Subject: Robot for our bomb disposal teams

We run bomb disposal teams for several police forces. At present an officer in a suit walks up to every suspect bag. We need a tracked robot that does this instead: it looks, grips and carries the object away. We will take 60 a year.

It travels on a platform lift in our vans. Packed, it may measure 560 mm wide, 1,000 mm long and 950 mm high, and weigh 70 kg. It must climb stairs of up to 35° with risers of up to 200 mm, and do at least 0.8 m/s on the flat.

The arm must lift 5 kg at its full reach. It has to pick things up from the floor in front and from shelves or car seats up to 1.2 m high, and take objects up to 150 mm wide. If power fails or someone presses stop, the load must stay where it is.

The operator drives by radio, or by cable where radio is forbidden. He must see the way ahead and the gripper, also in the dark, and talk with people nearby. Crews sometimes haul the robot back by its cable, so allow for a pull of 1,000 N.

We want two hours of work from a charge, and a change of batteries at the scene within two minutes, without tools. The robot works in rain and puddles and is hosed down afterwards. It never dives.

Our equipment plates must fit on its back. They have M5 slot nuts for 8 mm slots, on two lines 114 mm apart, and need 300 mm of length.

We aim at a factory cost of €30,000 each, with no more than €15,000 of tooling for the whole series. Processes and suppliers are up to you.

# The design

## What the stairs and the 5 kg ask for

A 200 mm riser at 35° puts the step noses 200 / sin 35° = 349 mm apart. To avoid rocking, the tracks must always touch two of them, so they need 698 mm between their end wheels. The front must also mount a 200 mm edge.

I start from a mass budget of 55 kg. I estimate the finished design at about 63 kg, and I use that for the loads. With 5 kg aboard, the pull on the stairs is 68 × 9.81 × sin 35° = 383 N.

The arm is 450 + 400 mm long, plus up to 264 mm from wrist to grip: 1,114 mm in all.

## Climbing without a long hull

| Choice | Option | At the brief's limits | Result |
|---|---|---|---|
| Tracks | Fixed, with raised nose | 698 + 170 for the wheels + 115 for the nose = 983 mm, before a handle or gripper stands out | rejected |
| | Main tracks with flipper tracks outside | 41 mm a side is left beyond the main tracks, which are 66 mm wide | rejected |
| | One track a side, reshaped by a swing arm | 576 mm between axles, 774 mm with the arm level | chosen |
| Second driven wheel | A motor on each front axle | 230 mm long, where the batteries go | rejected |
| | Chain from the rear sprocket | fits behind the sprockets | chosen |
| Batteries | Under the hatch | 24 screws | rejected |
| | Front drawer | two lever latches and a spring bolt | chosen |
| Arm joints | Planetary gears with 1° of play | 19 mm of play at the grip | rejected |
| | Strain wave gears | very little play, slim joints | chosen |

The track's fixed length keeps the apex wheel on an ellipse, 392 to 486 mm from the swing axis. A gas spring in each arm makes the wheel follow it. With the arm 30° above level, the apex axle is 313 mm above the floor, so the track meets a riser as a ramp.

This layout has two consequences:

- **An unwrapped sprocket.** With the arm level, one sprocket loses its wrap. The chain keeps the other one driving.
- **Track pull on the apex wheel.** At peak torque this is 2 × 28 / 0.0745 = 750 N, against a spring of 500 N. Within 28° of level, a steel hook on the slider therefore meets a fixed cam once the wheel has been drawn in by 3 to 5 mm.

HDPE rails carry the track between the wheels.

## Torque, axis by axis

Arm masses are estimates: lower arm 2 kg, forearm 2.4 kg, hand 2 kg.

| Axis | Needed | Rated (peak) | Drive |
|---|---|---|---|
| Track, each | 383 / 2 × 0.0745 = 14.3 N m, before losses | 17 (28) N m | right-angle planetary gearmotor |
| Swing | 63 × 9.81 × 288 / 774 × 0.486 = 112 N m for the weight with the arm level; 210 to 260 estimated with springs and friction | 250 (330) N m | 130 N m gearmotor, spur pair 19:38 |
| Turret | 92 × sin 15° = 24 N m on a 15° cross slope | 40 (92) N m | hollow strain wave unit, 160:1 |
| Shoulder | 55 for the load + 37 for the arm = 92 N m | 137 (205) N m | gearmotor, belt 18:30, strain wave 160:1 |
| Elbow | 33 + 13 = 46 N m | 52 (78) N m | frameless motor, strain wave 160:1 |
| Wrist pitch | 5 × 9.81 × 0.264 = 13 N m; the hand's motors lie behind the axis and balance part of it | 16 (32) N m | frameless motor, strain wave 100:1 |
| Wrist roll | 5 × 9.81 × 0.024 = 1.2 N m for a load gripped 24 mm off its centre; 7 N m suffice up to 7 / 49 = 0.14 m | 7 (10) N m | gearmotor, spur pair 18:42 |

The swing gear rides on a bronze cone that slips at 340 N m. A drop onto the arms then puts 340 / 2 = 170 N m into the gearmotor. This is its peak rating and leaves nothing for scatter in the friction, which has to be measured and the setting lowered to suit.

Crossed roller bearings carry the turret, shoulder, elbow and wrist pitch. The lower arm is a 38 × 3 mm tube. At 92 N m it bears 92,000 / 2,680 = 34 MPa, a seventh of the 240 MPa at which 6061-T6 yields.

Stretched forward with 5 kg, the arm tips the robot with about 83 N m. The remaining 57 kg, about 0.28 m behind the front axle, hold it down with about 157 N m.

## Holding the object

Two parallelogram linkages keep the jaws parallel and open them to 178 mm. A lead screw pulls their cranks with 1,200 N, which gives at least 126 N at each pad. Holding 5 kg needs a friction coefficient of 49 / (2 × 126) = 0.2, well within rubber's reach. The thread rises by only 3.2°, so the screw locks itself.

A load gripped off its centre also twists between the pads. Their friction resists this at a mean distance from the pad's middle, which is 6.1 mm on a pad of 16 × 16 mm. Such pads would hold 5 kg only within an estimated 13 mm of its centre. The pads are therefore 40 mm wide, and the fingertips broaden into plates that back them. The mean distance grows to 11.3 mm, and the estimate to 13 × 11.3 / 6.1 = 24 mm.

All other arm axes, the swing and the tracks have spring-applied brakes. The stop button opens the main contactor and also cuts the supply that holds the brakes open.

## Hauling by the cable

The cable's eye screws into a beam between the side plates, 314 mm long. At 1,000 N the bending moment is 1,000 × 314 / 4 = 78,500 N mm. A plain 12 mm high bar has only 4 mm of metal left beside the M8 hole and would bear 294 MPa, beyond the yield of 6061-T6. A boss raises the height to 20 mm, and the stress falls to 98 MPa.

## Sixty a year and €15,000 of tooling

Seven different nylon parts would share that sum at about €2,100 a mould, with nothing left over. They are laser-sintered instead. Most metal parts are milled, turned or laser-cut from stock. Strain wave gears go only where play matters; tracks, swing, roll and grip use cheaper gears.

| Pieces | Material | Process, and what it asks of the shape |
|---|---|---|
| Side plates | 6061-T6 | milled; pockets leave 2 mm webs; pilots and dowel holes in one set-up |
| Belly, decks, hatch, drawer | 5052-H32 | laser, folded where needed; one thickness each |
| Swing arms, sprockets, palm, links, fingers | 7075-T6 | milled; arms and sprockets broached for 16 mm squares |
| Joint housings, yokes, hand | 6061-T6 | milled, bearing seats bored |
| Axles, gears, rotor shafts | 42CrMo4 | turned; seats ground, teeth hobbed and hardened |
| Turret covers, rear box, tail cover, chain trays | PA12 | laser-sintered; closed shapes with inner walls are possible |
| Payload rails, seam strips | 6063-T6 | sawn extrusion; the only sections that may need a die |
| Slide rails; drawer guides | HDPE; acetal | milled |

Tracks, chains, motors, reducers, bearings, brakes, encoders, gas springs, latches, cameras, radios and batteries are bought.

## Wires through turning joints

Two power wires and a signal cable run from board to board up the arm. Side by side they measure 5.6 mm, and they pass through guide tubes of 6.5 mm bore in the hollow drives. The turret is limited to 300°, so the harness only twists. The grip motor drives through the hollow roll spindle, so the endless wrist roll needs no slip ring.

## Building and opening it

1. Fit the side plates with motors, axles and guides. Build the swing drive on the bench, then close the frame with its beams.
2. Fit electronics, decks, drawer, belly and rear box.
3. Build turret, elbow, wrist and hand as units, threading the harness as they go together. Then join the arm.
4. Plug in the leads and close the hatch. Nothing is wired to it, so with the arm raised it lifts straight off.
5. Fit chains, slide rails, wheels and arms. Studding at each arm's tail draws the apex wheel in while the track goes on, now and at every track change.

## Check against the brief

| Target | Verdict |
|---|---|
| 560 × 1,000 × 950 mm packed | met: 508 × 895 × 845 mm, including gripper, stop guard and aerials |
| 70 kg | met by estimate: about 63 kg, 8 kg over my own budget |
| Stairs, 35° and 200 mm | contact length is enough on paper; losses, for which the rated torque leaves 2.7 N m, and tipping backward, with the last nose perhaps only 774 − 349 = 425 mm behind the front axle, have to be worked out; to be tested |
| 0.8 m/s | met: 2 rev/s × 468 mm = 0.94 m/s |
| 5 kg at full reach | torque: met at every joint, up to a 15° cross slope; grip: only near the object's centre, to be tested |
| Floor to 1.2 m | met on the floor: the shoulder is at 371 mm, the reach over 1,000 mm; over a shelf at 1.2 m a level hand, with half its 40 mm pads below its axis, needs the wrist 1,200 + 20 − 371 = 849 mm above the shoulder, of 850 mm possible, so the reach in over a shelf has to be worked out |
| 150 mm objects | met: 178 mm |
| Load stays on stop | missed: it stays only as long as the shoulder belt is whole |
| Radio or cable, sight, speech | met on the robot: radios and cable socket; lit cameras in front and on the wrist; lamps, speaker, microphone; the operator's console isn't designed yet, and the buyer must say whether it belongs to the order |
| 1,000 N cable pull | met for a pull straight back: 98 MPa of 240; the eye is rated 1,400 N along its axis, but less at a slant, for which a stronger swivel eye must be chosen |
| Two hours | to be tested: 2 × 25.2 V × 14 Ah = 706 Wh allows a mean of 353 W |
| Two-minute battery change | to be tested; without tools, by the spare drawer that comes with each robot |
| Rain and hosing | gaskets, O-rings and shaft seals throughout; to be tested |
| Equipment plates | met: two 356 mm rails, 114 mm apart |
| €30,000 and €15,000 | not costed: quotes must come in before release, also for a mould that the track may need; served by stock material, printing instead of moulds, and few strain wave gears |

These are the weak spots. I accept none of them:

- The shoulder's brake sits on the motor side of its belt, so a broken belt lets the arm sink. A second brake must go on the strain wave gear's input shaft and hold the joint's rated torque, 137 / 160 = 0.86 N m; the turret cover must bulge for it, as it leaves too little room beyond the shaft. The choice of brake, its mount round the belt, the way of its lead and the shape of the bulge have to be worked out.
- The pads hold 5 kg only when gripped within an estimated 24 mm of its centre. A bomb must not slip out, so a test must show whether 40 mm is wide enough. For grips further out the estimate already predicts a slip: wider pads or a stronger grip drive must be designed. Wide pads also reach less well into narrow gaps than slender tips would.
- Lifting the hull with the swing arms may need more than the rated torque for a moment. The peak of 330 N m covers the estimated 260 N m; for how long, the gearmotor's maker must confirm.
- The batteries are screwed into the drawer, so a quick change needs a second complete drawer with its own camera. Each robot is delivered with one, and its cost counts toward the €30,000.
- Some dowelled joints will need fitting by hand. Closer tolerances, or reaming the parts in pairs, must be settled for the series.

The model that follows doesn't have the second brake and its bulge yet. Both must be in it before release.

design.py (build123d, millimetres) builds the pieces and their assembly, and ends with product, the parts list, where each made piece names the folder of its shop programs. Its other words: bodies: what moves as one, the first standing still; joins: how the copies of a body hold; joints: a tree, each at 0 in the pose drawn; stops: copies that meet at the end of a range; loops: pins that close a linkage; couples: gears, screws, belts and cables; rolls: how it runs on the floor; cables: drawn only; order: each copy with the way it comes from, and how far; show: about six seconds of the product at work; along: threaded on before the wire is fixed; yearly: how many are made in a year; spec: the ratings, loads, sizes and flows of such a product; drives: what moves each axis; tools: tool points with their payload. Part 1 of 7:

FILE: design.py
"""Tracked bomb disposal robot: two variable tracks on swing arms, a five-axis arm and a parallel gripper."""

import math
from contextlib import contextmanager
from types import SimpleNamespace as Sizes

from build123d import *


UP, DOWN, RIGHT, LEFT, REAR, FRONT = (0, 0, 1), (0, 0, -1), (1, 0, 0), (-1, 0, 0), (0, 1, 0), (0, -1, 0)
STAND, HANG = (Align.CENTER, Align.CENTER, Align.MIN), (Align.CENTER, Align.CENTER, Align.MAX)
SIDES = (1, -1)
CLEAR = {2.5: 2.9, 3: 3.4, 4: 4.5, 5: 5.5, 6: 6.6}  # clearance holes, ISO 273
WASHERS = {4: (4.3, 9, 0.8), 5: (5.3, 10, 1)}  # ISO 7089
LEAD = 0.5  # lead-in chamfer
PLAY, TIGHT = 0.04, 0.03  # what comes off a shaft that slides in, and what one that is pressed in has over
SNUG = 0.02  # what an N7 seat lies under its size
NIP = 0.2  # how far a crossed roller bearing's outer ring stands out of its seat, so that its clamp presses it
GASKET_T, GASKET_FITTED, FOAM_T, FOAM_FITTED = 1, 0.8, 1.5, 1  # rubber sheet and foam strip, free and squeezed
GROMMET_LIP = 1.5


def circle_of(diameter, count, start=0.0):
    """Places on a bolt circle."""
    return [(diameter / 2 * math.cos(math.radians(start + 360 * k / count)), diameter / 2 * math.sin(math.radians(start + 360 * k / count))) for k in range(count)]


def grid(us, vs):
    return [(u, v) for u in us for v in vs]


def both(half, middle=0.0):
    return (middle - half, middle + half)


def about(centre, spots):
    return [(centre[0] + u, centre[1] + v) for u, v in spots]


def mirrored(spots):
    """The spots, and their mirror images across u = 0."""
    return [(side * u, v) for side in SIDES for u, v in spots]


def at_x(x, spots):
    return [(x, y, z) for y, z in spots]


def at_y(y, spots):
    return [(x, y, z) for x, z in spots]


def at_z(z, spots):
    return [(x, y, z) for x, y in spots]


CENTRE = [(0, 0)]

# Hull: y = 0 is the drawer's face
HULL_X, HULL_LONG, BELLY_Z, CHIN_Z, DECK_Z = 165, 685, 40, 83, 205
SIDE_T, BELLY_T, DECK_T, PANEL_T, BELLY_BEND = 8, 2.5, 4, 4, 4
INNER_X, EDGE_X, ROOF_Z = HULL_X - SIDE_T, HULL_X - SIDE_T / 2, DECK_Z - DECK_T
FLOOR_Z, BACK_Y = BELLY_Z + BELLY_T, HULL_LONG - BELLY_T
LEDGE_Z, FRONT_EDGE = ROOF_Z - GASKET_FITTED, PANEL_T + FOAM_FITTED  # what the decks', the hatch's and the drawer's gaskets lie on
BELLY_LINE = [(PANEL_T, CHIN_Z), (22, FLOOR_Z), (648, FLOOR_Z), (BACK_Y, CHIN_Z), (BACK_Y, ROOF_Z - FOAM_FITTED)]
SIDE_POCKETS = [(18, 112, 128, 186), (120, 258, 92, 186), (120, 166, 58, 75), (186, 234, 58, 75), (266, 290, 108, 186), (400, 564, 74, 118), (398, 490, 140, 186), (498, 588, 140, 186),
                (596, 664, 140, 186)]
SIDE_WEB, LEFT_POCKET = 2, (298, 390, 128, 186)  # the right plate has the gear case there
DECK_SCREWS, HATCH_SCREWS, STERN_SCREWS = [grid(both(EDGE_X), ys) for ys in (range(44, 249, 68), range(278, 639, 72), (661, 677))]
HATCH_Y, STERN_Y, SEAM_STRIP, SEAM_GAP = 262, 654, (20, 3), 0.2  # between the turret's deck and the stern deck a hatch covers the electronics
HATCH_T, HATCH_GASKET_T, BACK_GASKET_W = 3, 2, 3.3
CLINCH_HOLE, CLINCH_BODY = {3: 4.2, 4: 5.4}, {3: (6.3, 1.5), 4: (7.9, 2)}  # self-clinching nuts by their thread
SEAM_SCREW_X = range(-130, 131, 52)  # they draw the hatch's front and rear edges onto the seam strips
FRONT_SEAM_SCREWS, REAR_SEAM_SCREWS = [grid(SEAM_SCREW_X, [y]) for y in (HATCH_Y + SEAM_STRIP[0] / 4, STERN_Y - SEAM_STRIP[0] / 4)]
SEAM_SCREWS = FRONT_SEAM_SCREWS + REAR_SEAM_SCREWS
FLOOR_SCREWS = grid(both(EDGE_X), range(32, 633, 75))
BACK_SCREWS = grid(both(EDGE_X), (95, 180))
BEAM_W, BEAM_H, BEAM_HOLE_X, SOCKET_HOLE_X = 20, 12, 96, 26
DECK_BEAMS, TRAY_BEAMS, SOCKET_BEAM = (60, 215), (420, 640), 275
TRAY_Z, SOCKET_Z = 135, 100  # tops of the lower beams
TURRET_WELL = (both(90), (DECK_BEAMS[0] + BEAM_W / 2, DECK_BEAMS[1] - BEAM_W / 2))  # under the turret's base: its leads pass beside the slew can
UPPER_BEAMS, LOWER_BEAMS = grid(DECK_BEAMS, [ROOF_Z]), [(SOCKET_BEAM, SOCKET_Z), *grid(TRAY_BEAMS, [TRAY_Z])]
BEAM_SLOTS, BEAM_SLOT_W = [(-138, -105), (-87, -33), (-19, 19), (33, 87), (105, 138)], 13  # in the lower beams
BEAM_END_SCREWS, ANCHOR_END_SCREWS, BEAM_END = grid(both(6.5), [-BEAM_H / 2]), grid(both(5), [-BEAM_H / 2]), [(0, -BEAM_H / 2)]
BEAM_DOWEL, BEAM_DOWELS = (3, 16), about(UPPER_BEAMS[0], BEAM_END) + about(LOWER_BEAMS[-1], BEAM_END)  # the first and the last beam line the side plates up
ANCHOR_BEAM = (BACK_Y - BEAM_W / 2, 134)  # inside the back wall: it takes the tether's pull to the side plates
ANCHOR_AT = (0, ANCHOR_BEAM[1] - BEAM_H / 2)
ANCHOR_BOSS_H, ANCHOR_BOSS_LONG, ANCHOR_BLEND = 20, (28, 52), 20  # round the eye's thread: its height, its length at crest and foot, and their radius
BEAM_SCREWS = [spot for beam in UPPER_BEAMS for spot in about(beam, BEAM_END_SCREWS)] + about(ANCHOR_BEAM, ANCHOR_END_SCREWS)
SUNK_BEAM_SCREWS = [spot for beam in LOWER_BEAMS for spot in about(beam, BEAM_END_SCREWS)]  # under the chain cases

# Nose, lamps and deck fittings
NOSE_T, NOSE_BACK, NOSE_BEND, CHEEK_T = 2, 35, 2, 10
NOSE_FOOT = (1.5, DECK_Z + 0.2)
NOSE_LINE = [(NOSE_BACK, NOSE_FOOT[1]), (NOSE_BACK, NOSE_FOOT[1] + NOSE_BACK - NOSE_FOOT[0]), NOSE_FOOT]
CHEEK_X = HULL_X - CHEEK_T / 2
CHEEK_FEET, CHEEK_BACKS = (15, 23), (DECK_Z + 11, DECK_Z + 19)
LAMP_W, LAMP_H, LAMP_DEEP, LAMP_PITCH, LENS_D, LENS_H, BEZEL_T = 84, 25, 24, 18, 16, 9, 2
LAMP_Z, LAMP_BOARD_Y = DECK_Z + LAMP_H / 2, 14
LAMPS = grid([LAMP_PITCH * (k - 1.5) for k in range(4)], [LAMP_Z])
BEZEL_SCREWS, LAMP_FEET = grid(both(38), [LAMP_Z + 8]), grid(both(38), [8])
LAMP_BOARD, LAMP_BOARD_HOLES = (72, 20), [(-LAMP_PITCH, 6.5), (LAMP_PITCH, -6.5)]
LAMP_WIRE_HOLE, LAMP_PLUG, LAMP_GROMMET = (0, 29.5), (0, -4), (4, 7, DECK_T)  # grommet: bore, hole, sheet
RAIL_X, RAIL_START, RAIL_LONG, RAIL_SCREWS = 57, 322, 356, (28, 168, 308)
RAIL_HOLES = grid(both(RAIL_X), [RAIL_START + y for y in RAIL_SCREWS])
RAIL_HALF = [(12, 0), (12, 4.5), (10.5, 4.5), (10.5, 8.5), (12, 8.5), (12, 13), (4.1, 13), (4.1, 10.5), (7.5, 10.5), (7.5, 4)]  # grooved flanks, and T-slot 8 for M5 slot nuts
AERIAL_Y, AERIAL_X = 674, (130, -148, 149)
SHORT_AERIAL, LONG_AERIAL, AERIAL_STUD = (585, 405), (640, 443), 9  # length, and height of the loading coil

# Battery drawer
PANEL_LOW, PANEL_TOP = CHIN_Z + 1, ROOF_Z - 1
LATCH_X, LATCH_Z, LATCH_PLATE, LATCH_PIVOT, LATCH_OPEN = 133, 158, (44, 78), (31, 14), 50
LATCH_HOLES, LATCH_RIM, LEVER_W, LEVER_WINDOW = grid(both(16), (-31, 0, 31)), 1.2, 18, (both(5.5), (-6, 16))
KEEPER_W, KEEPER_H, KEEPER_SLOT, KEEPER_Y, KEEPER_HOLES = 42, 8, 35, (-19, 12), grid(both(15.5), [6])
HANDLE_X, HANDLE_Z, HANDLE_D, HANDLE_OUT, HANDLE_BEND, HANDLE_FOOT = 70, 108, 8, 27, 12, 3
GRILLE_Z = 128
GRILLE = grid([9 * k for k in range(-6, 7)], (GRILLE_Z - 8, GRILLE_Z, GRILLE_Z + 8))
MEMBRANE = (120, 25, 0.2)  # behind the grille: it passes sound and air but no water
CAMERA_W, CAMERA_LONG, CAMERA_HOLES, CAMERA_Z, CAMERA_PROUD = 34, 48, (16, 25), 176, 2
BRACKET, BRACKET_HOLES = (25, 38, 3, 54), grid(both(22), both(13, CAMERA_Z))
DRAWER_T, DRAWER_Z, DRAWER_X, DRAWER_END, DRAWER_BEND = 2, 90, 151.7, 255, 2
DRAWER_LINE = [(PANEL_T + DRAWER_T, 115), (PANEL_T + DRAWER_T, DRAWER_Z), (DRAWER_END, DRAWER_Z), (DRAWER_END, 120)]
GUIDE_Y, GUIDE_LONG, GUIDE_T, GUIDE_Z = 134, 244, 10, (76, 96)
GUIDE_HOLES, GUIDE_FLARE, TRAY_CORNER = grid(both(110), [81.5]), (15, 3), (15, 5)  # the lead-ins as length and width
DRAWER_TRAVEL, CATCH_X, CATCH_PIN, CATCH_TIP, CATCH_LIFT = 165, 24, 6, 82.5, 6  # a spring bolt on the tray meets a stop on the floor
DRAWER_STOP, DRAWER_STOP_W = [(26, FLOOR_Z), (52, FLOOR_Z), (52, 87.4), (46, 87.4), (26, 81)], 16
CATCH_AT = (CATCH_X, DRAWER_STOP[1][0] + CATCH_PIN / 2 + DRAWER_TRAVEL)
CATCH_HOLES, DRAWER_STOP_HOLES = grid(both(14), [0]), grid([CATCH_X], (31, 47))
BATTERY, BATTERY_X, BATTERY_Y, BATTERY_HOLES = (94, 220, 80), 92, 138, grid([0], both(80))
DRAWER_WINDOW = (64, 130)  # under each battery
GUSSET_X, GUSSET_T, GUSSET_FRONT, GUSSET_FEET = 143, 6, (142, 174), (22, 108, 194)  # two gussets make panel and tray one rigid box
GUSSET = [(PANEL_T, DRAWER_Z), (202, DRAWER_Z), (202, 100, 3), (100, 100, 30), (16, 184, 4), (PANEL_T, 184)]
GUSSET_WINDOW = [(16, 102, 7), (85, 102, 7), (16, 171, 7)]
PLUG_Z, PLUG_HOLES, PLUG_NOSE = 110, both(22), (24, 9, 22)
PLUG_GROMMET, PLUG_FLOAT, SLEEVE_FLANGE = (6, 9, DRAWER_T), 1.5, (11, 1)  # the plug hangs in two grommets, and has this room each way
PLUG_Y, PLUG_SLEEVE = DRAWER_END - GROMMET_LIP, DRAWER_T + 2 * GROMMET_LIP
MICROPHONE_X = 45
LOCATORS = grid(both(EDGE_X), (128, 180))

# Electronics
TRAY_T, TRAY_X, TRAY_Y = 4, 150, (400, 660)
TRAY_TOP = TRAY_Z + TRAY_T
TRAY_WINDOWS = [((-141, -46), (478, 536)), ((-141, -106), (410, 442)), ((-22, 62), (438, 514)), ((44, 141), (510, 536)), ((80, 106), (436, 502)), ((-141, -106), (624, 651)), ((106, 141), (624, 651))]
DRIVERS, DRIVER_HOLES = grid(both(90), [580]), grid(both(38), both(32))
CONTACTOR, CONTACTOR_HOLES = (0, 590), grid([0], both(26))
FUSE, FUSE_HOLES = (-110, 460), grid(both(26), [0])
LOGIC_FUSE, ARM_FUSE, BRANCH_HOLES = (-62, 434), (12, 532), grid(both(19), [0])
RETURN_BAR, RETURN_HOLES = (122, 462), grid([0], both(25))
CHOPPER, CHOPPER_HOLES = (0, TRAY_BEAMS[1]), grid(both(42), both(12.5))
TRAY_UNITS = [("Contactor", CONTACTOR, CONTACTOR_HOLES), ("Fuse holder", FUSE, FUSE_HOLES), ("Logic fuse", LOGIC_FUSE, BRANCH_HOLES), ("Arm fuse", ARM_FUSE, BRANCH_HOLES),
              ("Return bar", RETURN_BAR, RETURN_HOLES), ("Braking chopper", CHOPPER, CHOPPER_HOLES)]
BOARD_T, BOARD_CORNER, POST_H, BOARD_ROOM = 1.6, 2, 8, 3
MAIN_BOARD, MAIN_BOARD_AT, MAIN_BOARD_HOLES = (110, 70), (20, 470), grid(both(50), both(30))
JOINT_BOARD, JOINT_BOARD_HOLES = (94, 27), grid(both(43), [0])
MAIN_PLUGS = {"supply": (-37, -28), "drawer": (-18, -29), "lamps": (0, -29), "swing encoder": (17, -29), "slew encoder": (36, -29),
              "switches": (-35.5, 29), "radios": (-17.5, 29), "coil": (-4, 29), "drivers": (9, 29), "drive supply": (22, 28), "arm": (38.3, 28)}
JOINT_PLUGS = {"bus A": -33.6, "motor A": -24.6, "sensors A": -8, "sensors B": 8, "motor B": 24.6, "bus B": 33.6}  # across its middle line, on the face that is free of parts
MATED_POWER, MATED_SIGNAL = 15, 7.5  # heights of mated Nano-Fit and JST GH plugs

# Rear box
BOX_X, BOX_DEEP, BOX_Z, BOX_ROUND, BOX_WALL, LID_T = 105, 110, (160, 388), 45, 3, 2
BOX_END = HULL_LONG + BOX_DEEP
BOX_RIM, BOX_SEAM = BOX_END - GASKET_FITTED, (HULL_LONG + BOX_ROUND + 5, 1.5, 0.8)  # the seam's place, width and depth
BOX_PLATE, BOX_PLATE_Z = (116, 94, 1.5), 255
BOX_RIB = [(58, 302), (80, 333), (97, 326), (96, 323), (81, 329), (60.5, 300)]  # from each upper corner of the plate
BOX_SCREWS, BOX_PORT, BOX_PAD = grid(both(80), (173, 190)), (0, 181), 11.5
PORT_GROMMET, PORT_D, PORT_GASKET = (19, 25, BELLY_T), 29, (both(90), (162, 199.5))
PORT_GASKET_T, PORT_REBATE = 1.5, 1.2
LID_SCREWS = [*grid(both(97), (168, 300)), *grid(both(55), [380])]
KEY_AT, TETHER_AT, PANEL_HOLE = (62, 335), (0, 195), 22.3  # IEC 60947-5-1 holes
STOP_AT, STOP_GUARD = (0, 342), (78, 44, 2)  # in the middle of the lid, clear of both tracks; its guard's diameter, height and floor
RADIOS, RADIO_HOLES = grid(both(48), [260]), grid([0], both(40))
EYE_AT = (62, 755)

# Tracks and wheels: stations are distances from the robot's middle plane
TRACK_X, TRACK_W, TRACK_T, CLEAT_H, CLEATS, PITCH, SPROCKET_TEETH = 206, 66, 5, 8, 56, 36, 13
CLEAT_EDGE, TRACK_SLOT, LUG_H, LUG_ROW = 4, (14, 6.5), 10, (14, 24)
LUG_STAGGER = 0.25  # of a pitch each way
PITCH_R = SPROCKET_TEETH * PITCH / (2 * math.pi)
WHEEL_R, WHEEL_W, RIM_T, WEB_T, SPOKES = PITCH_R - TRACK_T / 2, 26, 5, 6, 6
AXLE_Z, FRONT_Y, REAR_Y = 85, 54, 630
WHEELBASE, SWING_Y, SWING_LEAN = REAR_Y - FRONT_Y, (FRONT_Y + REAR_Y) / 2, 18.5
# The track's length keeps the apex axle on an ellipse whose foci are the front and rear axles.
APEX_LONG = ((CLEATS - SPROCKET_TEETH) * PITCH - WHEELBASE) / 2
APEX_SHORT = math.sqrt(APEX_LONG**2 - (REAR_Y - SWING_Y) ** 2)


def apex_reach(lean):
    return APEX_LONG * APEX_SHORT / math.hypot(APEX_SHORT * math.sin(math.radians(lean)), APEX_LONG * math.cos(math.radians(lean)))


APEX = apex_reach(SWING_LEAN)
APEX_AT = (SWING_Y + APEX * math.sin(math.radians(SWING_LEAN)), AXLE_Z + APEX * math.cos(math.radians(SWING_LEAN)))
TRACK_WHEELS = [((FRONT_Y, AXLE_Z), PITCH_R), ((REAR_Y, AXLE_Z), PITCH_R), (APEX_AT, PITCH_R)]
AXLE_BEARING, WHEEL_BEARING = (20, 42, 12), (20, 32, 7)  # 6004 and 6804
HOUSING_START, HOUSING_D, HOUSING_FLANGE, SPACER_H, SEAL_D, SEAL_W = 162, 50, (72, 6), 7, 35, 7
COLLAR_START = HOUSING_START + AXLE_BEARING[2]
OUTER_BEARING = COLLAR_START + SPACER_H
BEARINGS_END = OUTER_BEARING + AXLE_BEARING[2]
HOUSING_END = BEARINGS_END + SEAL_W + 0.5
HOUSING_HOLES = circle_of(62, 4, 45)
END_FLOAT = 0.5  # each way, of the swing shaft's left bearings; the right ones locate it
HUB_START, HUB_END, AXLE_D, DRIVE_END, SLEEVE_D = HOUSING_END + 1, 217, 17, 120, 25
WHEEL_SEAT = HUB_END - 2 * WHEEL_BEARING[2]
CAP_T, CAP_HOLES, ROAD_CAP_D, HUB_D, WASHER = 2, circle_of(40, 3, 30), 104, 48, (28, 4)
SQUARE, SQUARE_CORNER, SQUARE_LEAD = 16, 1, 2.5  # sprockets and swing arms sit on squares
AXLE_HOLLOW = (12, 30)  # it lightens the front axles
MOTOR_KEY, CONE_KEY = (5, 25, 140), (8, 40, 122)  # DIN 6885: width, length, station; the clutch cone has two
KEY_DEPTH = {2: (1.2, 1), 4: (2.5, 1.8), 5: (3, 2.3), 8: (4, 3.3)}  # in the shaft and in the hub, DIN 6885
KEY_HEIGHT = {width: math.floor(sum(depths)) for width, depths in KEY_DEPTH.items()}

TRACK_MOTOR_SPAN, TRACK_MOTOR_LONG = (90, INNER_X), 230

# A chain drives the front sprocket from the rear one, so that one of them is always wrapped: ISO 606 06B-1
CHAIN_PITCH, CHAIN_ROLLER, CHAIN_PLATE, CHAIN_W, CHAIN_WHEEL_T = 9.525, 6.35, 8.2, (5.72, 13.5), 5.3
CHAIN_TEETH, CHAIN_LINKS, CHAIN_X = 27, 148, 182
CHAIN_R, CHAIN_SLACK = CHAIN_TEETH * CHAIN_PITCH / (2 * math.pi), (CHAIN_LINKS - CHAIN_TEETH) * CHAIN_PITCH - 2 * WHEELBASE
CHAIN_FACES, CHAIN_BOSS, CHAIN_HOLES = both(CHAIN_WHEEL_T / 2, CHAIN_X), (53, 58, 72), circle_of(65, 6)  # the boss's bore, pilot and outside
SLIPPER_AHEAD, SLIPPER_R, SLIPPER_W, SLIPPER_T, SLIPPER_HOLES, SLIPPER_TRAVEL = 55, 30, 26, 7, grid([0], both(8)), 14
SLIPPER_Y, SLIPPER_DIP = REAR_Y - SLIPPER_AHEAD, math.sqrt(2 * CHAIN_SLACK * SLIPPER_AHEAD * (1 - SLIPPER_AHEAD / WHEELBASE))
SLIPPER_SOLE = CHAIN_R - SLIPPER_DIP + CHAIN_PLATE / 2
CHAIN_WHEELS = [((FRONT_Y, AXLE_Z), CHAIN_R), ((REAR_Y, AXLE_Z), CHAIN_R), ((SLIPPER_Y, AXLE_Z + SLIPPER_SOLE + SLIPPER_R), -SLIPPER_R - CHAIN_PLATE / 2)]

# Each chain runs in grease, in a case of two trays and two lids: places are from the swing axis
CHAIN_CASE_R, CHAIN_CASE_WALL, CHAIN_LID_X, CHAIN_LID_T, CHAIN_EAR_D = 49.5, 2, 190.5, 1, 7
CHAIN_EARS, CHAIN_COLUMNS, CHAIN_RIB, CHAIN_WINDOW = grid((80, 205), both(52)), grid((80, 205), both(5)), (56, 215), (86, 198)
CHAIN_TRAY_SCREW, CHAIN_TRAY_ENDS = (48, 0), about((WHEELBASE / 2 - SLIPPER_AHEAD, 0), SLIPPER_HOLES)
TAPPING_SCREW, TAPPING_PILOT = (2.9, 9.5), 2.5  # ISO 7049

# Slide rails carry the ground run between the wheels: places are from the swing axis
SLIDE_RAIL_AT, SLIDE_RAIL_T, RAIL_POST_D, RAIL_POSTS = WHEELBASE / 4, 14, (18, 12), grid((98, 166), [-21])
SLIDE_RAIL_HALF = [(70, 1 - WHEEL_R, 20), (88, -62, 4), (52, -7, 10)]
SLIDE_RAIL_FACES = both(SLIDE_RAIL_T / 2, TRACK_X)

# Within 28 degrees of level, where the track's pull goes round the apex wheel, a hook on its slider runs 3 clear of a cam that keeps it from being drawn in
CAM_AT, CAM_R, CAM_T, CAM_HALF, CAM_WINDOW = 106, 76, 5, [(86, 32, 6), (122, 68, 6), (190, 68)], ((110, 153), both(42))
HOOK_NOSE, HOOK_NOSE_R, HOOK_LONG, HOOK_LANE, HOOK_EYE, HOOK_PLAY = 98, 12, 19, (13.5, 21.5), (11, 6), 0.3
HOOK_FACES = (214, 219.7, 228.2)  # stations of the nose's inner face, and of the shank's two

# Swing drive
SWING_MODULE, SWING_TEETH, GEAR_FACE, GEAR_HUB, SWING_D = 2, (38, 19), (104, 140), (52, 143), 25  # the hub's diameter and end
SWING_CENTRES = SWING_MODULE * sum(SWING_TEETH) / 2
CASE_START, CASE_FLOOR, CASE_LID, CASE_X, CASE_Y, CASE_SCREW_SEAT = 84, 102, 142, 46, (-42.2, 100), 104
CASE_HOLES, CASE_DOWELS, CASE_DOWEL = grid(both(38), (-33, 72)), [(38, 29), (-38, 56)], (8, 32)
SWING_FLANGE, SWING_PILOT, SWING_MOTOR_HOLES, SWING_MOTOR_SHAFT = (82, 10), 46, circle_of(100, 4, 45), 45
PINION_SPLINE = (20, 1.25, 14)  # DIN 5480: size, module and teeth
GEAR_BEARING, PINION_BEARING = (SWING_D, 52, 15), (30, 55, 13)  # 6205; 6006, one on each side of the pinion's teeth
PINION_JOURNAL = PINION_BEARING[0] + 0.01  # k5
PINION_RACES = (CASE_FLOOR - PINION_BEARING[2], CASE_LID)
PINION_SPAN = (PINION_RACES[0], CASE_LID + PINION_BEARING[2])
SWING_WAIST, SWING_COLLAR, CASE_RELIEF = (-145, 78), (30, 81), (12, 13)  # the collar's diameter and start; the relief's edge and depth
# The gear rides on a bronze cone, 1 in 5, onto which a disc spring presses it; the nut is set so that it slips at 340 N m
CONE_D, CONE_TAPER, CONE_SPAN, CONE_SHOULDER = 53, 0.2, (CASE_FLOOR, CASE_LID), (34, 1)  # the shoulder meets only the bearing's inner ring
DISC_SPRING, DISC_FITTED, CLUTCH_NUT = (25.4, 50, 3), 3.3, (38, 9)  # DIN 2093 A 50, 4.1 high when free; the nut's diameter and height
CLUTCH_THREAD = GEAR_HUB[1] + DISC_SPRING[2] - 1  # where the nut's thread runs out
SWING_ENCODER, SWING_ENCODER_HOLES = (SWING_D, 33, 52, 6), grid(both(22), [0])

# Swing arms: y runs along the arm
ARM_X, ARM_T, ARM_W, ARM_TAIL, ARM_SEAM, ARM_TOP, HEAD_T = 237, 30, 60, -42, 148, 230, 26
HUB_SEAM = (3.2, 0.5)  # radius and depth of the line across each flank at the axle
HEAD_SPAN, ROD_D, ROD_SPACING, ROD_LONG, ROD_SEAT = (-20, 18), 12, 19, 356, 27
ROD_TOP = APEX + HEAD_SPAN[0] + ROD_SEAT
ROD_FOOT = ROD_TOP - ROD_LONG
STRETCH = (-25, 97)  # pressed in to lay the track on; out to 10 more than level arms need
BUSH = (12, 14, 15)
ARM_SCREWS = grid(both(25.5), both(10.5, ARM_X))
SPRING_SEAT, SPRING_TUBE, SPRING_TIP, SPRING_STUD = 34, 192, 291, 10  # gas spring 8/18
ADJUSTER_START, ADJUSTER_SEAT = 350, 6

# Turret: its pieces stand about its own axis
TURRET_Y, TURRET_R, COVER_WALL, SKIRT_Z, STEP_Z, SHOULDER_Z = 132, 93, 2.4, 228, 318, 371
CHEEK_R, SLOT_X, CHEEK_COVE, CHEEK_FALL = 58, 26, 30, 25
CHEEK_SIDE = [(TURRET_R, 330), (88, 385), (80, 412), (64, 432)]
CHEEK_BLEND, SLOT_LIP = 3, (-63, 4, 5)  # the arched lip across the slot's front: place, thickness and height
BASE_X, BASE_STEP, BASE_Y, BASE_TOP = (114, 106), 7, (-92, 118), 226
BASE_BOLTS = grid(both(BEAM_HOLE_X), [y - TURRET_Y for y in DECK_BEAMS])
BASE_BOLT_SEAT, BONDED_SEAL, BASE_GASKET_W = BASE_TOP - 8, (6, 11, 1), 3
SLEW_SEAL, SLEW_MOAT, BASE_ROOF = (105, 8), 121, 3  # a V-ring in a moat of the base runs under the turntable: its seat and fitted width
SLEW_SEAT, SLEW_FLANGE, SLEW_BODY, SLEW_OUTPUT_D, SLEW_INPUT_D = 213, (95, 8), 74, 62, 34  # hollow unit 20
SLEW_OUTPUT, SLEW_BOTTOM, SLEW_INPUT = SLEW_SEAT + 19, SLEW_SEAT - 25.5, SLEW_SEAT - 31.5
SLEW_HOLES, SLEW_OUTPUT_HOLES, SLEW_INPUT_HOLES = circle_of(84, 12), circle_of(46, 8, 22.5), circle_of(27.5, 6)
SLEW_MOTOR, SLEW_STACK, CAN_END, CAN_FLOOR = (70, 10, 51, 40), 164.5, 154, 4  # motor: outside, stack, gap, bore
TABLE_Z, TABLE_R, RIB_Y, RIB_W, RIB_TOP = (229, 239), 90.5, 42, 14, 272
TABLE_DRAINS, TABLE_DRAIN_D = circle_of(152, 4) + grid([60], both(47)), 22  # they lie outside the V-ring
TABLE_POCKETS, TABLE_POCKET_DEEP = [((38, 62), both(33)), ((-62, -43), both(37))], 7
YOKE_R, YOKE_T, YOKE_FOOT, YOKE_SCREWS = 55, (10, 15), TABLE_Z[1] + 0.5, grid(both(RIB_Y), (245, 260))
YOKE_DOWELS, YOKE_DOWEL = grid(both(RIB_Y), [252.5]), (6, 20)  # they locate the gear yoke on the turntable
# A bridge close under the drum ties the yokes into a box, and its dowels hold their bores in line
BRIDGE_T, BRIDGE_LEG, BRIDGE_FOOT = 10, 14, 288
BRIDGE_SCREWS, BRIDGE_DOWELS = grid(both(YOKE_R - BRIDGE_LEG / 2), (294, 312)), grid(both(35), [STEP_Z - BRIDGE_T / 2 - 1])
WIRE_CLIP_AT, WIRE_CLIP = (-22.5, 29), (1.6, 12.5, 6.4)  # under the slew can: its tab, and the offset and bore of its loop
COVER_SCREW_Z, COVER_SCREW_ANGLES = 234, (-20, 55)
TURRET_BOARD_X = -60

# Shoulder: stations run along x
DRUM_D, DRUM_HALF, SHOULDER_BEARING = 94, 24, (50, 80, 13)
SHOULDER = Sizes(spline=110, width=14, holes=circle_of(100, 12, 15), screw=5, spigot=90, pitch=81.3, depth=24, boss=52, boss_t=6.5, bore=26,
                 boss_holes=circle_of(40, 8, 22.5), boss_screw=6, seat=SLOT_X + YOKE_T[0], ratio=160, hub=15, shaft_bore=0)
BEARING_FACE = -SLOT_X - YOKE_T[1]
CLAMP_T, INNER_CLAMP_HOLES, OUTER_CLAMP_HOLES, SHOULDER_ENCODER = 7, circle_of(38, 6), circle_of(92, 8), (58, 65, 76, 4)
SHOULDER_GROMMET = (17, 22, CLAMP_T)
SEAL_RING, SEAL_RING_SPAN, SEAL_RING_FLANGE = (83, 88), (17.5, SHOULDER.seat - 2.2), SHOULDER.seat - 6  # its bore, and the drum's bore that it seals
SHOULDER_SEAL_ROOT, SHOULDER_SEAL_AT = 85.5, 21  # O-ring 85 x 1.5
DRIVE_PLATE, INPUT_BEARING, GEARMOTOR_FACE, GEARMOTOR_WAY = (50, 64), (12, 21, 5), 59, 48
INPUT_RACES, INPUT_SHOULDER = both(INPUT_BEARING[2], 58), 19  # the two bearings' span, and the bore of what holds their outer rings at each end
INPUT_RETAINER, INPUT_RETAINER_HOLES = (40, 2.5), circle_of(30, 3, 90)
INPUT_GROOVE = (11.5, 1.1)  # DIN 471 for a 12 mm shaft
INPUT_LEAD_IN = 0.5  # onto the shaft's bearing seat
MOUNT_HALF, MOUNT_HOLES, MOUNT_TRAVEL = (35, 26), grid(both(29), both(15)), 2  # the gearmotor's mount slides this far each way, to tension the belt
PULLEY_KEYS = ((4, 10, 70), (2, 10, 70))
BELT_PITCH, BELT_TEETH, PULLEY_TEETH, BELT_X, BELT_W, PULLEY_SCREW_X = 5, 59, (30, 18), 70.5, 9, 79
BELT_LAND = 0.57  # HTD 5M
PULLEY_R = [teeth * BELT_PITCH / (2 * math.pi) for teeth in PULLEY_TEETH]
BELT_SPAN = (BELT_TEETH - sum(PULLEY_TEETH) / 2) * BELT_PITCH
BELT_CENTRES = (BELT_SPAN + math.sqrt(BELT_SPAN**2 - 8 * (PULLEY_R[0] - PULLEY_R[1]) ** 2)) / 4
BELT_WHEELS = [((0, 0), PULLEY_R[0]), ((0, -BELT_CENTRES), PULLEY_R[1])]
GEARMOTOR_HOLES = circle_of(32, 4, 45)

# Arm: x runs along a link, z along its joints
LOWER_LONG, FORE_LONG, LOWER_ANGLE, FORE_ANGLE, HAND_DIP = 450, 400, 19.3, 148, 2
TUBE_D, TUBE_WALL, NECK_D, FORE_X, PIN_D, PIN_BACK = 38, 3, 46, 52, 5, 16
DRUM_NECK, KNUCKLE_NECK = (49, 68, 103), (54, 52, 84)  # top of the pad, floor of the socket, end
LOWER_PLATE, FORE_PLATE = (150, 320, 4), (110, 325, 9)  # start, end, thickness
PLATE_W, PLATE_FOOT, PLATE_INSET = 26, 3, 20
CABLE_BUSH, BUSH_OFFSET, KNUCKLE_BUSH = (13, 15, 7), 3, -6  # bore, hole and length; how far they lie off the tubes' axes
SLED_AT, SLED_DROP, SLED_SEAT = 200, 7, -15.7
FORE_WINDOW, WINDOW_LAP, WINDOW_WALL = (104, 20, 4.5), 3, 1.2  # under the forearm's plate, over the board's plugs: length, width and corner
FORE_PANEL = (160, 16, 1.5)  # sunk into the forearm's plate: length, width and depth
WRIST_SET_SCREWS = (45, 63)  # they take up the play of the one socket that is not bonded
ROTOR_BEARING, ROTOR_BORE, FLAT_AT, GUIDE_TUBE, ROTOR_SEAT = (12, 18, 4), 9.5, 5.6, (9, 6.5), 26
TUBE_SPIGOT, TUBE_JOURNAL, TUBE_MOUTH, ENCODER_NUT = 8, 7.3, 0.3, (10, 2)  # a guide tube's two ends, its countersink, and the nut that clamps its encoder ring
ROTOR_RACE, RACE_RELIEF = ROTOR_BEARING[1] - SNUG / 2, 15  # an M7 seat, and the bore behind it
BRAKE_D, BRAKE_H, BRAKE_HOLES, JOINT_ENCODER, ENCODER_LIFT = 42, 10, circle_of(36, 3, 60), (8, 14.5, 20, 2), 5
ENCODER_TOP = ENCODER_LIFT + JOINT_ENCODER[3]
BULKHEAD_T, HUB_WASHER_T, JOINT_CAP_T, BOSS_D = 3.5, 2, 2, 23
CAP_GROOVE = (44, 52, 0.8)  # round the elbow cap's middle
CAP_CORD, CAP_REBATE = 1.5, 1.1  # O-rings 73 x 1.5 and 60 x 1.5 lie in a rebate of this depth under the caps' rims
TUBE_TIP, STEADY_TOP, STEADY_D, STEADY_THROAT, STEADY_LEAD_AT = BRAKE_H + 0.7, BRAKE_H + 2, 31, 6.3, (0, -8.3)  # from the brake's foot
STEADY_HOLES = circle_of(25.5, 2, 120)


def pitch_joint(**given):
    """The stations of an elbow or wrist drive, from the seat of its circular spline."""
    j = Sizes(screw=3, hub=13.5, shaft_bore=ROTOR_BORE, **given)
    j.top, j.cup = j.seat + j.width, j.seat - j.depth
    j.stack = j.top + 7.5
    j.front_bearing, j.rear_bearing = j.top + 2.5, j.stack + j.motor[1] + 1
    j.bulkhead = j.stack + j.motor[1] + 6.5
    j.brake = j.bulkhead + BULKHEAD_T
    j.race_top = j.cup - HUB_WASHER_T
    j.race = j.race_top - j.bearing[2]
    j.cavity = j.bolts + 6
    j.holes, j.cap_holes, j.retainer_holes = circle_of(j.bolts, 8, 22.5), circle_of(j.bolts, 2, 90), circle_of(j.bearing[1] + 6, 8)
    j.pilot_top = j.cup + j.boss_t - 0.5
    j.tube = (j.race + 3, j.brake + TUBE_TIP)
    return j


ELBOW = pitch_joint(outside=76, start=26, end=82, neck=(40, 44, 78), seat=22.5, spline=70, width=7.5, bolts=62, spigot=55, pitch=50.8, depth=21.5, boss=32, boss_t=4,
                    bore=16, boss_holes=circle_of(24, 8, 22.5), boss_screw=4, ratio=160, motor=(50, 14, 35, ROTOR_SEAT), bearing=(30, 55, 10), retainer=4)
WRIST = pitch_joint(outside=63, start=18, end=86, neck=(33, 38, 70), seat=38.5, spline=60, width=5, bolts=54, spigot=47, pitch=43.2, depth=7.5, boss=27, boss_t=2.5,
                    bore=11, boss_holes=circle_of(19, 8, 22.5), boss_screw=3, ratio=100, motor=(46, 10, 33, ROTOR_SEAT), bearing=(25, 41, 8), retainer=3)
KNUCKLE_SPAN, KNUCKLE_BORE, KNUCKLE_FLOOR = (-23, 25), 71, -15.5
KNUCKLE_DUCT = 5.5  # depth of the cable's channel under the cover
KNUCKLE_COVER_HOLES = [(-29, 0), *grid([22], both(20))]
ELBOW_SEAL_AT = 8  # O-ring 67 x 2

# Hand: z runs forward from the wrist's axis, y is up
HAND_X, HAND_Y, HAND_FRONT = 17, 29, 38
GEARBOX_X, GEARBOX_Z, GEARBOX_FLOOR, MOTOR_PLATE_T = (-47, 25), (-55, -32.5), -35, 5
ROLL_MODULE, ROLL_TEETH, ROLL_FACE, SPINDLE_BEARING = 1, (42, 18), (-45, -36), (17, 26, 5)
SPINDLE_RACE = SPINDLE_BEARING[1] - SNUG / 2  # an M7 seat
ROLL_MOTOR_X = -ROLL_MODULE * sum(ROLL_TEETH) / 2
STUB_BEARING, STUB_PAD = INPUT_BEARING, -27.5  # 6801 on the roll pinion's nose, and the face of the pad that holds it
ROLL_SHAFT, ROLL_SHAFT_SPAN, SPINDLE_FLATS = (8, 6), (4, 22), 14.5  # pinion and gear each sit on two flats: the motor shaft's diameter and width, and the spindle's width
ROLL_ENCODER, ROLL_LEAD_AT = (29, 38, 39, 1.5), (3, 17.5)  # bore, ring, reader and the ring's thickness
HAND_MOTOR_FACE, HAND_MOTOR_HOLES = GEARBOX_Z[0] - MOTOR_PLATE_T, circle_of(22, 4, 45)
ROLL_MOTOR_LONG, GRIP_MOTOR_LONG = 90, 75
GEARBOX_HOLES, HUB_SCREW_Z = grid((-41, 19.5), both(23)), -52.5
TAIL_LONG, TAIL_WALL, HUMP_X, HUMP_TOP = 105, 2, (-32, 15), 47
TAIL_GASKET_ROOM = 0.5  # beside the foam strip, in the rebate of the cover's flange
BOARD_BAR, BOARD_BAR_W, BOARD_BAR_SCREW, TAIL_BOARD_Z = (9.5, 17.5), 7, (ROLL_MOTOR_X / 2, 13.5), HAND_MOTOR_FACE - 54  # the bar lies in the hollow between the gearmotors
FOOT_H, FOOT_FRONT, FOOT_HOLES, HAND_CAMERA_Z, DUCT_X, DUCT = 9, 24, [(-11, 19), (11, 19), (-11, -45)], 13, 9, (9, 6.5)
PALM_HALF, PALM_BACK, PALM_FRONT, PALM_PILOT, PALM_HOLES = 12, 45, 107, 20, grid(both(7), both(15))
OUTER_ROOT, INNER_ROOT, LINK_LONG, LINK_W, LINK_T, LINK_ANGLE, PIVOT_D = (70, 29), (94, 13), 104, 11, 4.5, 10, 5
LINK_IN = PALM_HALF + 0.2
LINK_OUT = LINK_IN + LINK_T
CRANK_ANGLE, CRANK_LONG, NUT_PIN_Y, NUT_PIN_D, NUT_HALF, NUT_LONG = -115, 26.5, 8.5, 4, 12.7, 10
WINDOW_Z, THRUST_BEARING, THRUST_Z, SCREW_PITCH = (52, 88), (8, 16, 5), 43.5, 1.25
FINGER_LONG, PAD_LONG, PAD_T, PAD_Y, FINGER_TIP_W = 74, 16, 2, -6, 16
PAD_W, PAD_BACK_T = 40, 4  # the fingertip broadens into a plate that backs the pad
LINK_SHUT, LINK_OPEN = math.degrees(math.asin((PAD_T - PAD_Y - INNER_ROOT[1]) / LINK_LONG)), 54


def nut_station(angle):
    """Where the nut's pins stand when the links have this angle."""
    return OUTER_ROOT[0] + (OUTER_ROOT[1] - NUT_PIN_Y) * math.tan(math.radians(angle + CRANK_ANGLE + 90))


# ---------------------------------------------------------------- sketches and features that many pieces use


def outline(plane, *corners):
    """A polygon on the plane; a third number rounds its corner."""
    turning = sum(a[0] * b[1] - a[1] * b[0] for a, b in zip(corners, corners[1:] + corners[:1]))
    with BuildSketch(plane) as shape:
        Polygon(*[corner[:2] for corner in corners[:: 1 if turning > 0 else -1]], align=None)
        for corner in corners:
            if len(corner) > 2:
                fillet(shape.vertices().sort_by_distance(corner[:2])[0], corner[2])
    return shape.sketch


def panel(plane, us, vs, radius=0.0):
    """A rectangle from us[0] to us[1] and vs[0] to vs[1]."""
    with BuildSketch(plane) as shape:
        with Locations((sum(us) / 2, sum(vs) / 2)):
            if radius:
                RectangleRounded(abs(us[1] - us[0]), abs(vs[1] - vs[0]), radius)
            else:
                Rectangle(abs(us[1] - us[0]), abs(vs[1] - vs[0]))
    return shape.sketch


def section(*corners):
    """Half the section of a round piece, as (radius, z); a third number chamfers its corner."""
    points = []
    for k, corner in enumerate(corners):
        here = Vector(corner[:2])
        ends = (corners[k - 1], corners[(k + 1) % len(corners)])
        points += [here + (Vector(end[:2]) - here).normalized() * corner[2] for end in ends] if len(corner) > 2 else [here]
    return outline(Plane.XZ, *[(point.X, point.Y) for point in points])


def ring(bore, outside, start, end, edge=0.0):
    """The section of a plain ring, or of a disc without a bore."""
    rim, mouth = ((edge,) if edge else ()), ((edge,) if edge and bore else ())
    return section((bore / 2, start, *mouth), (outside / 2, start, *rim), (outside / 2, end, *rim), (bore / 2, end, *mouth))


def beside(line, distance):
    """The line that runs this far to its right."""
    points = [Vector(point) for point in line]
    normals = [Vector((b - a).Y, -(b - a).X).normalized() for a, b in zip(points, points[1:])]
    mitres = [normals[0], *[(a + b) / (1 + a.dot(b)) for a, b in zip(normals, normals[1:])], normals[-1]]
    return [tuple(point + mitre * distance)[:2] for point, mitre in zip(points, mitres)]


def folded(line, radius, thickness):
    """The section across x of a bent sheet, whose inside follows the line to the left."""
    outer = beside(line, thickness)
    return outline(Plane.YZ, line[0], *[(*p, radius) for p in line[1:-1]], line[-1], outer[-1], *[(*p, radius + thickness) for p in outer[-2:0:-1]], outer[0])


def across_y(y):
    """The plane at y on which sketches are drawn as (x, z); it faces the front."""
    return Plane.XZ.offset(-y)


def across_z(z):
    return Plane.XY.offset(z)


def across_x(x):
    return Plane.YZ.offset(x)


def facing(points, way):
    return [Location(Plane(point, z_dir=way)) for point in points]


def drill(points, way, d, depth):
    """Holes into a face that looks this way."""
    with Locations(*facing(points, way)):
        Cylinder(d / 2, depth, align=HANG, mode=Mode.SUBTRACT)


def countersink(points, way, d, mouth):
    with Locations(*facing(points, way)):
        Cone(d / 2, mouth / 2, (mouth - d) / 2, align=HANG, mode=Mode.SUBTRACT)


def seat(points, way, d, depth):
    """A bore with a lead-in."""
    drill(points, way, d, depth)
    countersink(points, way, d, d + 2 * LEAD)


def sunk_hole(points, way, screw, depth):
    """For an ISO 10642 screw."""
    drill(points, way, CLEAR[screw], depth)
    countersink(points, way, CLEAR[screw], 2.24 * screw)


def keyway(bore, width, start, end, side=1):
    """Through a hub, toward +x or -x."""
    extrude(panel(across_z(start), (0, side * (bore / 2 + KEY_DEPTH[width][1])), both(width / 2)), end - start, mode=Mode.SUBTRACT)


def square_end(start, end):
    """On a shaft."""
    with BuildSketch(across_z(start)) as waste:
        Circle(SQUARE)
        Rectangle(SQUARE - PLAY, SQUARE - PLAY, mode=Mode.SUBTRACT)
    extrude(waste.sketch, end - start, mode=Mode.SUBTRACT)

def square_bore(start, end):
    extrude(panel(across_z(start), both(SQUARE / 2), both(SQUARE / 2), SQUARE_CORNER), end - start, mode=Mode.SUBTRACT)


def slots(z, spots, travel, screw, depth):
    """Upward from z, for screws that move this far along y about their spots."""
    with BuildSketch(across_z(z)) as shape:
        with Locations(*spots):
            SlotCenterToCenter(travel, CLEAR[screw], rotation=90)
    extrude(shape.sketch, depth, mode=Mode.SUBTRACT)


def key_seat(shaft, key, side=1):
    """In a shaft, toward +x or -x."""
    width, length, station = key
    with BuildSketch(across_x(side * (shaft / 2 - KEY_DEPTH[width][0]))) as slot:
        with Locations((0, station)):
            SlotOverall(length, width, rotation=90)
    extrude(slot.sketch, side * width, mode=Mode.SUBTRACT)


def flat(at, start, end):
    """On a shaft, toward +x."""
    extrude(panel(across_z(start), (at, at + 2), both(6)), end - start, mode=Mode.SUBTRACT)


def flat_bore(d, at, start, end):
    """A bore that takes a shaft with a flat."""
    with BuildSketch(across_z(start)) as bore:
        Circle(d / 2)
        split(bisect_by=across_x(at), keep=Keep.BOTTOM)
    extrude(bore.sketch, end - start, mode=Mode.SUBTRACT)


def two_flats(z, d, across):
    with BuildSketch(across_z(z)) as shape:
        Circle(d / 2)
        Rectangle(across, d, mode=Mode.INTERSECT)
    return shape.sketch


def gear_outline(z, module, teeth):
    """Involute teeth of 20 degrees with a backlash of 0.06 modules; the first points along +x."""
    pitch = module * teeth / 2
    base, tip, root = pitch * math.cos(math.radians(20)), pitch + module, pitch - 1.25 * module
    involute = lambda r: math.tan(math.acos(min(base / r, 1))) - math.acos(min(base / r, 1))
    half = lambda r: (math.pi / 2 - 0.06) / teeth + involute(pitch) - involute(r)
    spot = lambda r, angle: (r * math.cos(angle), r * math.sin(angle))
    low = root + 0.35 * module
    foot = half(low) + 0.22 * module / root
    with BuildSketch() as tooth:
        with BuildLine():
            for way in SIDES:
                ThreePointArc(*[spot(r, way * half(r)) for r in (low, pitch, tip)])
                Polyline(spot(low, way * half(low)), spot(root, way * foot), (root - module, 0))
            ThreePointArc(*[spot(tip, way * half(tip)) for way in (-1, 0, 1)])
        make_face()
    with BuildSketch(across_z(z)) as shape:
        Circle(root)
        with PolarLocations(0, teeth):
            add(tooth.sketch)
    return shape.sketch


def spline_corners(in_hub):
    """Of the spline between the swing motor and its pinion."""
    size, module, teeth = PINION_SPLINE
    middle, tip = size / 2 - 0.55 * module, size / 2 - (0 if in_hub else 0.1 * module)
    half = lambda r: math.pi * middle / teeth / 2 - (r - middle) * math.tan(math.radians(30)) - (0 if in_hub else PLAY / 2)
    tooth = [Vector(r, way * half(r)) for r, way in ((tip - module, -1), (tip, -1), (tip, 1), (tip - module, 1))]
    return [tuple(corner.rotate(Axis.Z, 360 * k / teeth))[:2] for k in range(teeth) for corner in tooth]


def belt_runs(wheels):
    """For each wheel of a belt that runs anticlockwise: the heading and length of the run that leaves it. One that presses on its back has a negative radius."""
    runs = []
    for (a, ra), (b, rb) in zip(wheels, wheels[1:] + wheels[:1]):
        span = math.dist(a, b)
        runs.append((math.atan2(b[1] - a[1], b[0] - a[0]) - math.asin((rb - ra) / span), math.sqrt(span**2 - (rb - ra) ** 2)))
    return runs


def belt_wrap(arriving, leaving, radius):
    return (leaving - arriving) % math.copysign(2 * math.pi, radius)


def on_belt(wheels, distance):
    """The place on the pitch line, x along it and y inward, and the wheel that it lies on."""
    runs = belt_runs(wheels)
    for k, (heading, length) in enumerate(runs):
        after = (k + 1) % len(wheels)
        if distance <= length:
            return Pos(*wheels[k][0]) * Rot(0, 0, math.degrees(heading)) * Pos(distance, -wheels[k][1]), None
        distance -= length
        centre, radius = wheels[after]
        wrap = belt_wrap(heading, runs[after][0], radius) * radius
        if distance <= wrap or not after:
            return Pos(*centre) * Rot(0, 0, math.degrees(heading + distance / radius)) * Pos(0, -radius), after
        distance -= wrap


def belt_edge(wheels, out):
    """The area inside a line that runs this far outside the pitch line."""
    runs = belt_runs(wheels)
    spot = lambda k, heading: Vector(wheels[k][0]) + Vector(math.sin(heading), -math.cos(heading)) * (wheels[k][1] + out)
    with BuildSketch() as shape:
        with BuildLine():
            for k, (heading, _) in enumerate(runs):
                after = (k + 1) % len(wheels)
                wrap = belt_wrap(heading, runs[after][0], wheels[after][1])
                Line(spot(k, heading), spot(after, heading))
                ThreePointArc(*[spot(after, heading + wrap * part) for part in (0, 0.5, 1)])
        make_face()
    return shape.sketch


def mesh_angle(wheels, wheel, pitch, count):
    """The direction, from that wheel's middle, of one of the belt's slots or teeth."""
    place = next(place for place, on in (on_belt(wheels, pitch * k) for k in range(count)) if on == wheel)
    return math.degrees(math.atan2(place.position.Y - wheels[wheel][0][1], place.position.X - wheels[wheel][0][0]))


def pinion_angle(wheel_angle, toward, teeth):
    """How a pinion that lies in that direction is turned to mesh."""
    return toward + 180 - (wheel_angle - toward) * teeth[0] / teeth[1] + 180 / teeth[1]


# ---------------------------------------------------------------- hull


def make_side_plate(side):
    out, inward = (side, 0, 0), (-side, 0, 0)
    axles = grid((FRONT_Y, SWING_Y, REAR_Y), [AXLE_Z])
    (y0, z0), *bends, (back, _) = beside(BELLY_LINE, -GASKET_FITTED)
    chin = (FRONT_EDGE, z0 + (FRONT_EDGE - y0) * (bends[0][1] - z0) / (bends[0][0] - y0))
    with BuildPart() as plate:
        extrude(outline(across_x(side * EDGE_X), chin, *[(*p, BELLY_BEND - GASKET_FITTED) for p in bends], (back, LEDGE_Z), (FRONT_EDGE, LEDGE_Z)), SIDE_T / 2, both=True)
        for pocket in SIDE_POCKETS + ([LEFT_POCKET] if side < 0 else []):
            extrude(panel(across_x(side * INNER_X), pocket[:2], pocket[2:], 7), side * (SIDE_T - SIDE_WEB), mode=Mode.SUBTRACT)
        seat(at_x(side * HULL_X, axles), out, HOUSING_D, HULL_X - HOUSING_START)
        drill(at_x(side * HULL_X, axles), out, SEAL_D, SIDE_T)
        drill(at_x(side * HULL_X, about(axles[0], HOUSING_HOLES) + about(axles[1], HOUSING_HOLES)), out, 5, SIDE_T)
        drill(at_x(side * HULL_X, about(axles[2], HOUSING_HOLES)), out, CLEAR[5], SIDE_T)
        drill(at_x(side * HULL_X, BEAM_SCREWS), out, CLEAR[4], SIDE_T)
        sunk_hole(at_x(side * HULL_X, SUNK_BEAM_SCREWS), out, 4, SIDE_T)
        drill(at_x(side * HULL_X, BEAM_DOWELS), out, BEAM_DOWEL[0], SIDE_T)
        drill(at_x(side * HULL_X, about((GUIDE_Y, 0), GUIDE_HOLES)), out, 4, SIDE_T)
        drill(at_x(side * HULL_X, about(axles[1], mirrored(RAIL_POSTS))), out, 6, SIDE_T)
        drill(at_x(side * HULL_X, about(axles[1], mirrored([CHAIN_TRAY_SCREW, *CHAIN_TRAY_ENDS]))), out, 5, SIDE_T)
        if side > 0:
            drill(at_x(INNER_X, about(axles[1], CASE_HOLES)), inward, 6, SIDE_T)
            seat(at_x(INNER_X, about(axles[1], CASE_DOWELS)), inward, CASE_DOWEL[0], SIDE_T)
        else:
            drill(at_x(-HOUSING_START, axles[1:2]), out, HOUSING_D - 2, END_FLOAT)
            drill(at_x(-INNER_X, about(axles[1], SWING_ENCODER_HOLES)), inward, 3, HOUSING_START - INNER_X)
        own = lambda spots: [spot for spot in spots if spot[0] * side > 0]
        drill(at_z(LEDGE_Z, own(DECK_SCREWS + HATCH_SCREWS + STERN_SCREWS)), UP, 4, 9)
        drill(at_z(FLOOR_Z + GASKET_FITTED, own(FLOOR_SCREWS)), DOWN, 4, 9)
        drill(at_y(back, own(BACK_SCREWS)), REAR, 4, 9)
        drill(at_y(FRONT_EDGE, own(LOCATORS)), FRONT, 5.2, 8)
    return plate.part


def make_right_side_plate():
    return make_side_plate(1)


def make_left_side_plate():
    return make_side_plate(-1)


def beam_bar(screws):
    with BuildPart() as bar:
        Box(2 * INNER_X, BEAM_W, BEAM_H, align=HANG)
        for side in SIDES:
            drill(at_x(side * INNER_X, screws), (side, 0, 0), 4, 12)
    return bar.part


def make_cross_beam():
    """Its ends are milled square and to length: they set the distance of the side plates."""
    with BuildPart() as beam:
        add(beam_bar(BEAM_END_SCREWS))
        for side in SIDES:
            drill(at_x(side * INNER_X, BEAM_END), (side, 0, 0), BEAM_DOWEL[0], BEAM_DOWEL[1] - SIDE_T)
        drill(at_z(0, grid(both(BEAM_HOLE_X), [0])), UP, 6, BEAM_H)
    return beam.part


def make_tray_beam():
    with BuildPart() as beam:
        add(make_cross_beam())
        for span in BEAM_SLOTS:
            extrude(panel(Plane.XY, span, both(BEAM_SLOT_W / 2), 6), -BEAM_H, mode=Mode.SUBTRACT)
        drill(at_z(0, grid(both(SOCKET_HOLE_X), [0])), UP, 4, BEAM_H)
    return beam.part


def make_anchor_beam():
    """Its boss makes up for the eye's thread, which lies where the pull bends it most."""
    crest, foot = ANCHOR_BOSS_LONG
    quarter = [(crest / 2, ANCHOR_BOSS_H / 2, ANCHOR_BLEND), (foot / 2, BEAM_H / 2, ANCHOR_BLEND), (foot, BEAM_H / 2)]
    half = [(x, side * z - BEAM_H / 2, *rest) for side in SIDES for x, z, *rest in quarter[::side]]
    with BuildPart() as beam:
        add(beam_bar(ANCHOR_END_SCREWS))
        extrude(outline(Plane.XZ, *half, *[(-x, *rest) for x, *rest in half[::-1]]), BEAM_W / 2, both=True)
        drill([(0, BEAM_W / 2, -BEAM_H / 2)], REAR, 8, BEAM_W)
    return beam.part


def make_belly():
    with BuildPart() as belly:
        extrude(folded(BELLY_LINE, BELLY_BEND, BELLY_T), HULL_X, both=True)
        drill(at_z(BELLY_Z, FLOOR_SCREWS + DRAWER_STOP_HOLES), DOWN, CLEAR[4], BELLY_T)
        drill(at_y(HULL_LONG, [ANCHOR_AT]), REAR, 9, BELLY_T)
        drill(at_y(HULL_LONG, BACK_SCREWS), REAR, CLEAR[4], BELLY_T)
        drill(at_y(HULL_LONG, BOX_SCREWS), REAR, CLINCH_HOLE[4], BELLY_T)
        drill(at_y(HULL_LONG, [BOX_PORT]), REAR, PORT_GROMMET[1], BELLY_T)
    return belly.part


def make_deck():
    with BuildPart() as deck:
        extrude(panel(across_z(ROOF_Z), both(HULL_X), (0, HATCH_Y - SEAM_GAP), 1), DECK_T)
        extrude(panel(across_z(ROOF_Z), *TURRET_WELL, 10), DECK_T, mode=Mode.SUBTRACT)
        drill(at_z(DECK_Z, [LAMP_WIRE_HOLE]), UP, LAMP_GROMMET[1], DECK_T)
        drill(at_z(DECK_Z, DECK_SCREWS), UP, CLEAR[4], DECK_T)
        drill(at_z(DECK_Z, about((0, TURRET_Y), BASE_BOLTS)), UP, CLEAR[6], DECK_T)
        drill(at_z(DECK_Z, [spot for x in both(LATCH_X) for spot in about((x, 0), KEEPER_HOLES)]), UP, 4, DECK_T)
        sunk_hole(at_z(ROOF_Z, grid(both(CHEEK_X), CHEEK_FEET) + LAMP_FEET), DOWN, 3, DECK_T)
    return deck.part


def make_hatch():
    """Nothing is wired to it, and it lifts straight off."""
    with BuildPart() as hatch:
        extrude(panel(across_z(DECK_Z), both(HULL_X), (HATCH_Y + SEAM_GAP, STERN_Y - SEAM_GAP), 1), -HATCH_T)
        drill(at_z(DECK_Z, HATCH_SCREWS), UP, CLEAR[4], HATCH_T)
        drill(at_z(DECK_Z, RAIL_HOLES), UP, CLINCH_HOLE[4], HATCH_T)
        sunk_hole(at_z(DECK_Z, SEAM_SCREWS), UP, 3, HATCH_T)
    return hatch.part


def make_stern_deck():
    with BuildPart() as deck:
        extrude(panel(across_z(ROOF_Z), both(HULL_X), (STERN_Y + SEAM_GAP, HULL_LONG), 1), DECK_T)
        drill(at_z(DECK_Z, STERN_SCREWS), UP, CLEAR[4], DECK_T)
        drill(at_z(DECK_Z, grid(AERIAL_X, [AERIAL_Y])), UP, 8, DECK_T)
    return deck.part


SEAM_SECTION = about((HATCH_Y, ROOF_Z), [(-SEAM_STRIP[0] / 2, 0), (-SEAM_STRIP[0] / 2, -SEAM_STRIP[1]), (SEAM_STRIP[0] / 2, -SEAM_STRIP[1]), (SEAM_STRIP[0] / 2, -GASKET_FITTED), (-1, -GASKET_FITTED), (-1, 0)])


def make_seam_strip():
    with BuildPart() as strip:
        extrude(outline(Plane.YZ, *SEAM_SECTION), INNER_X - 0.2, both=True)
        drill(at_z(LEDGE_Z, FRONT_SEAM_SCREWS), UP, CLINCH_HOLE[3], SEAM_STRIP[1])
    return strip.part
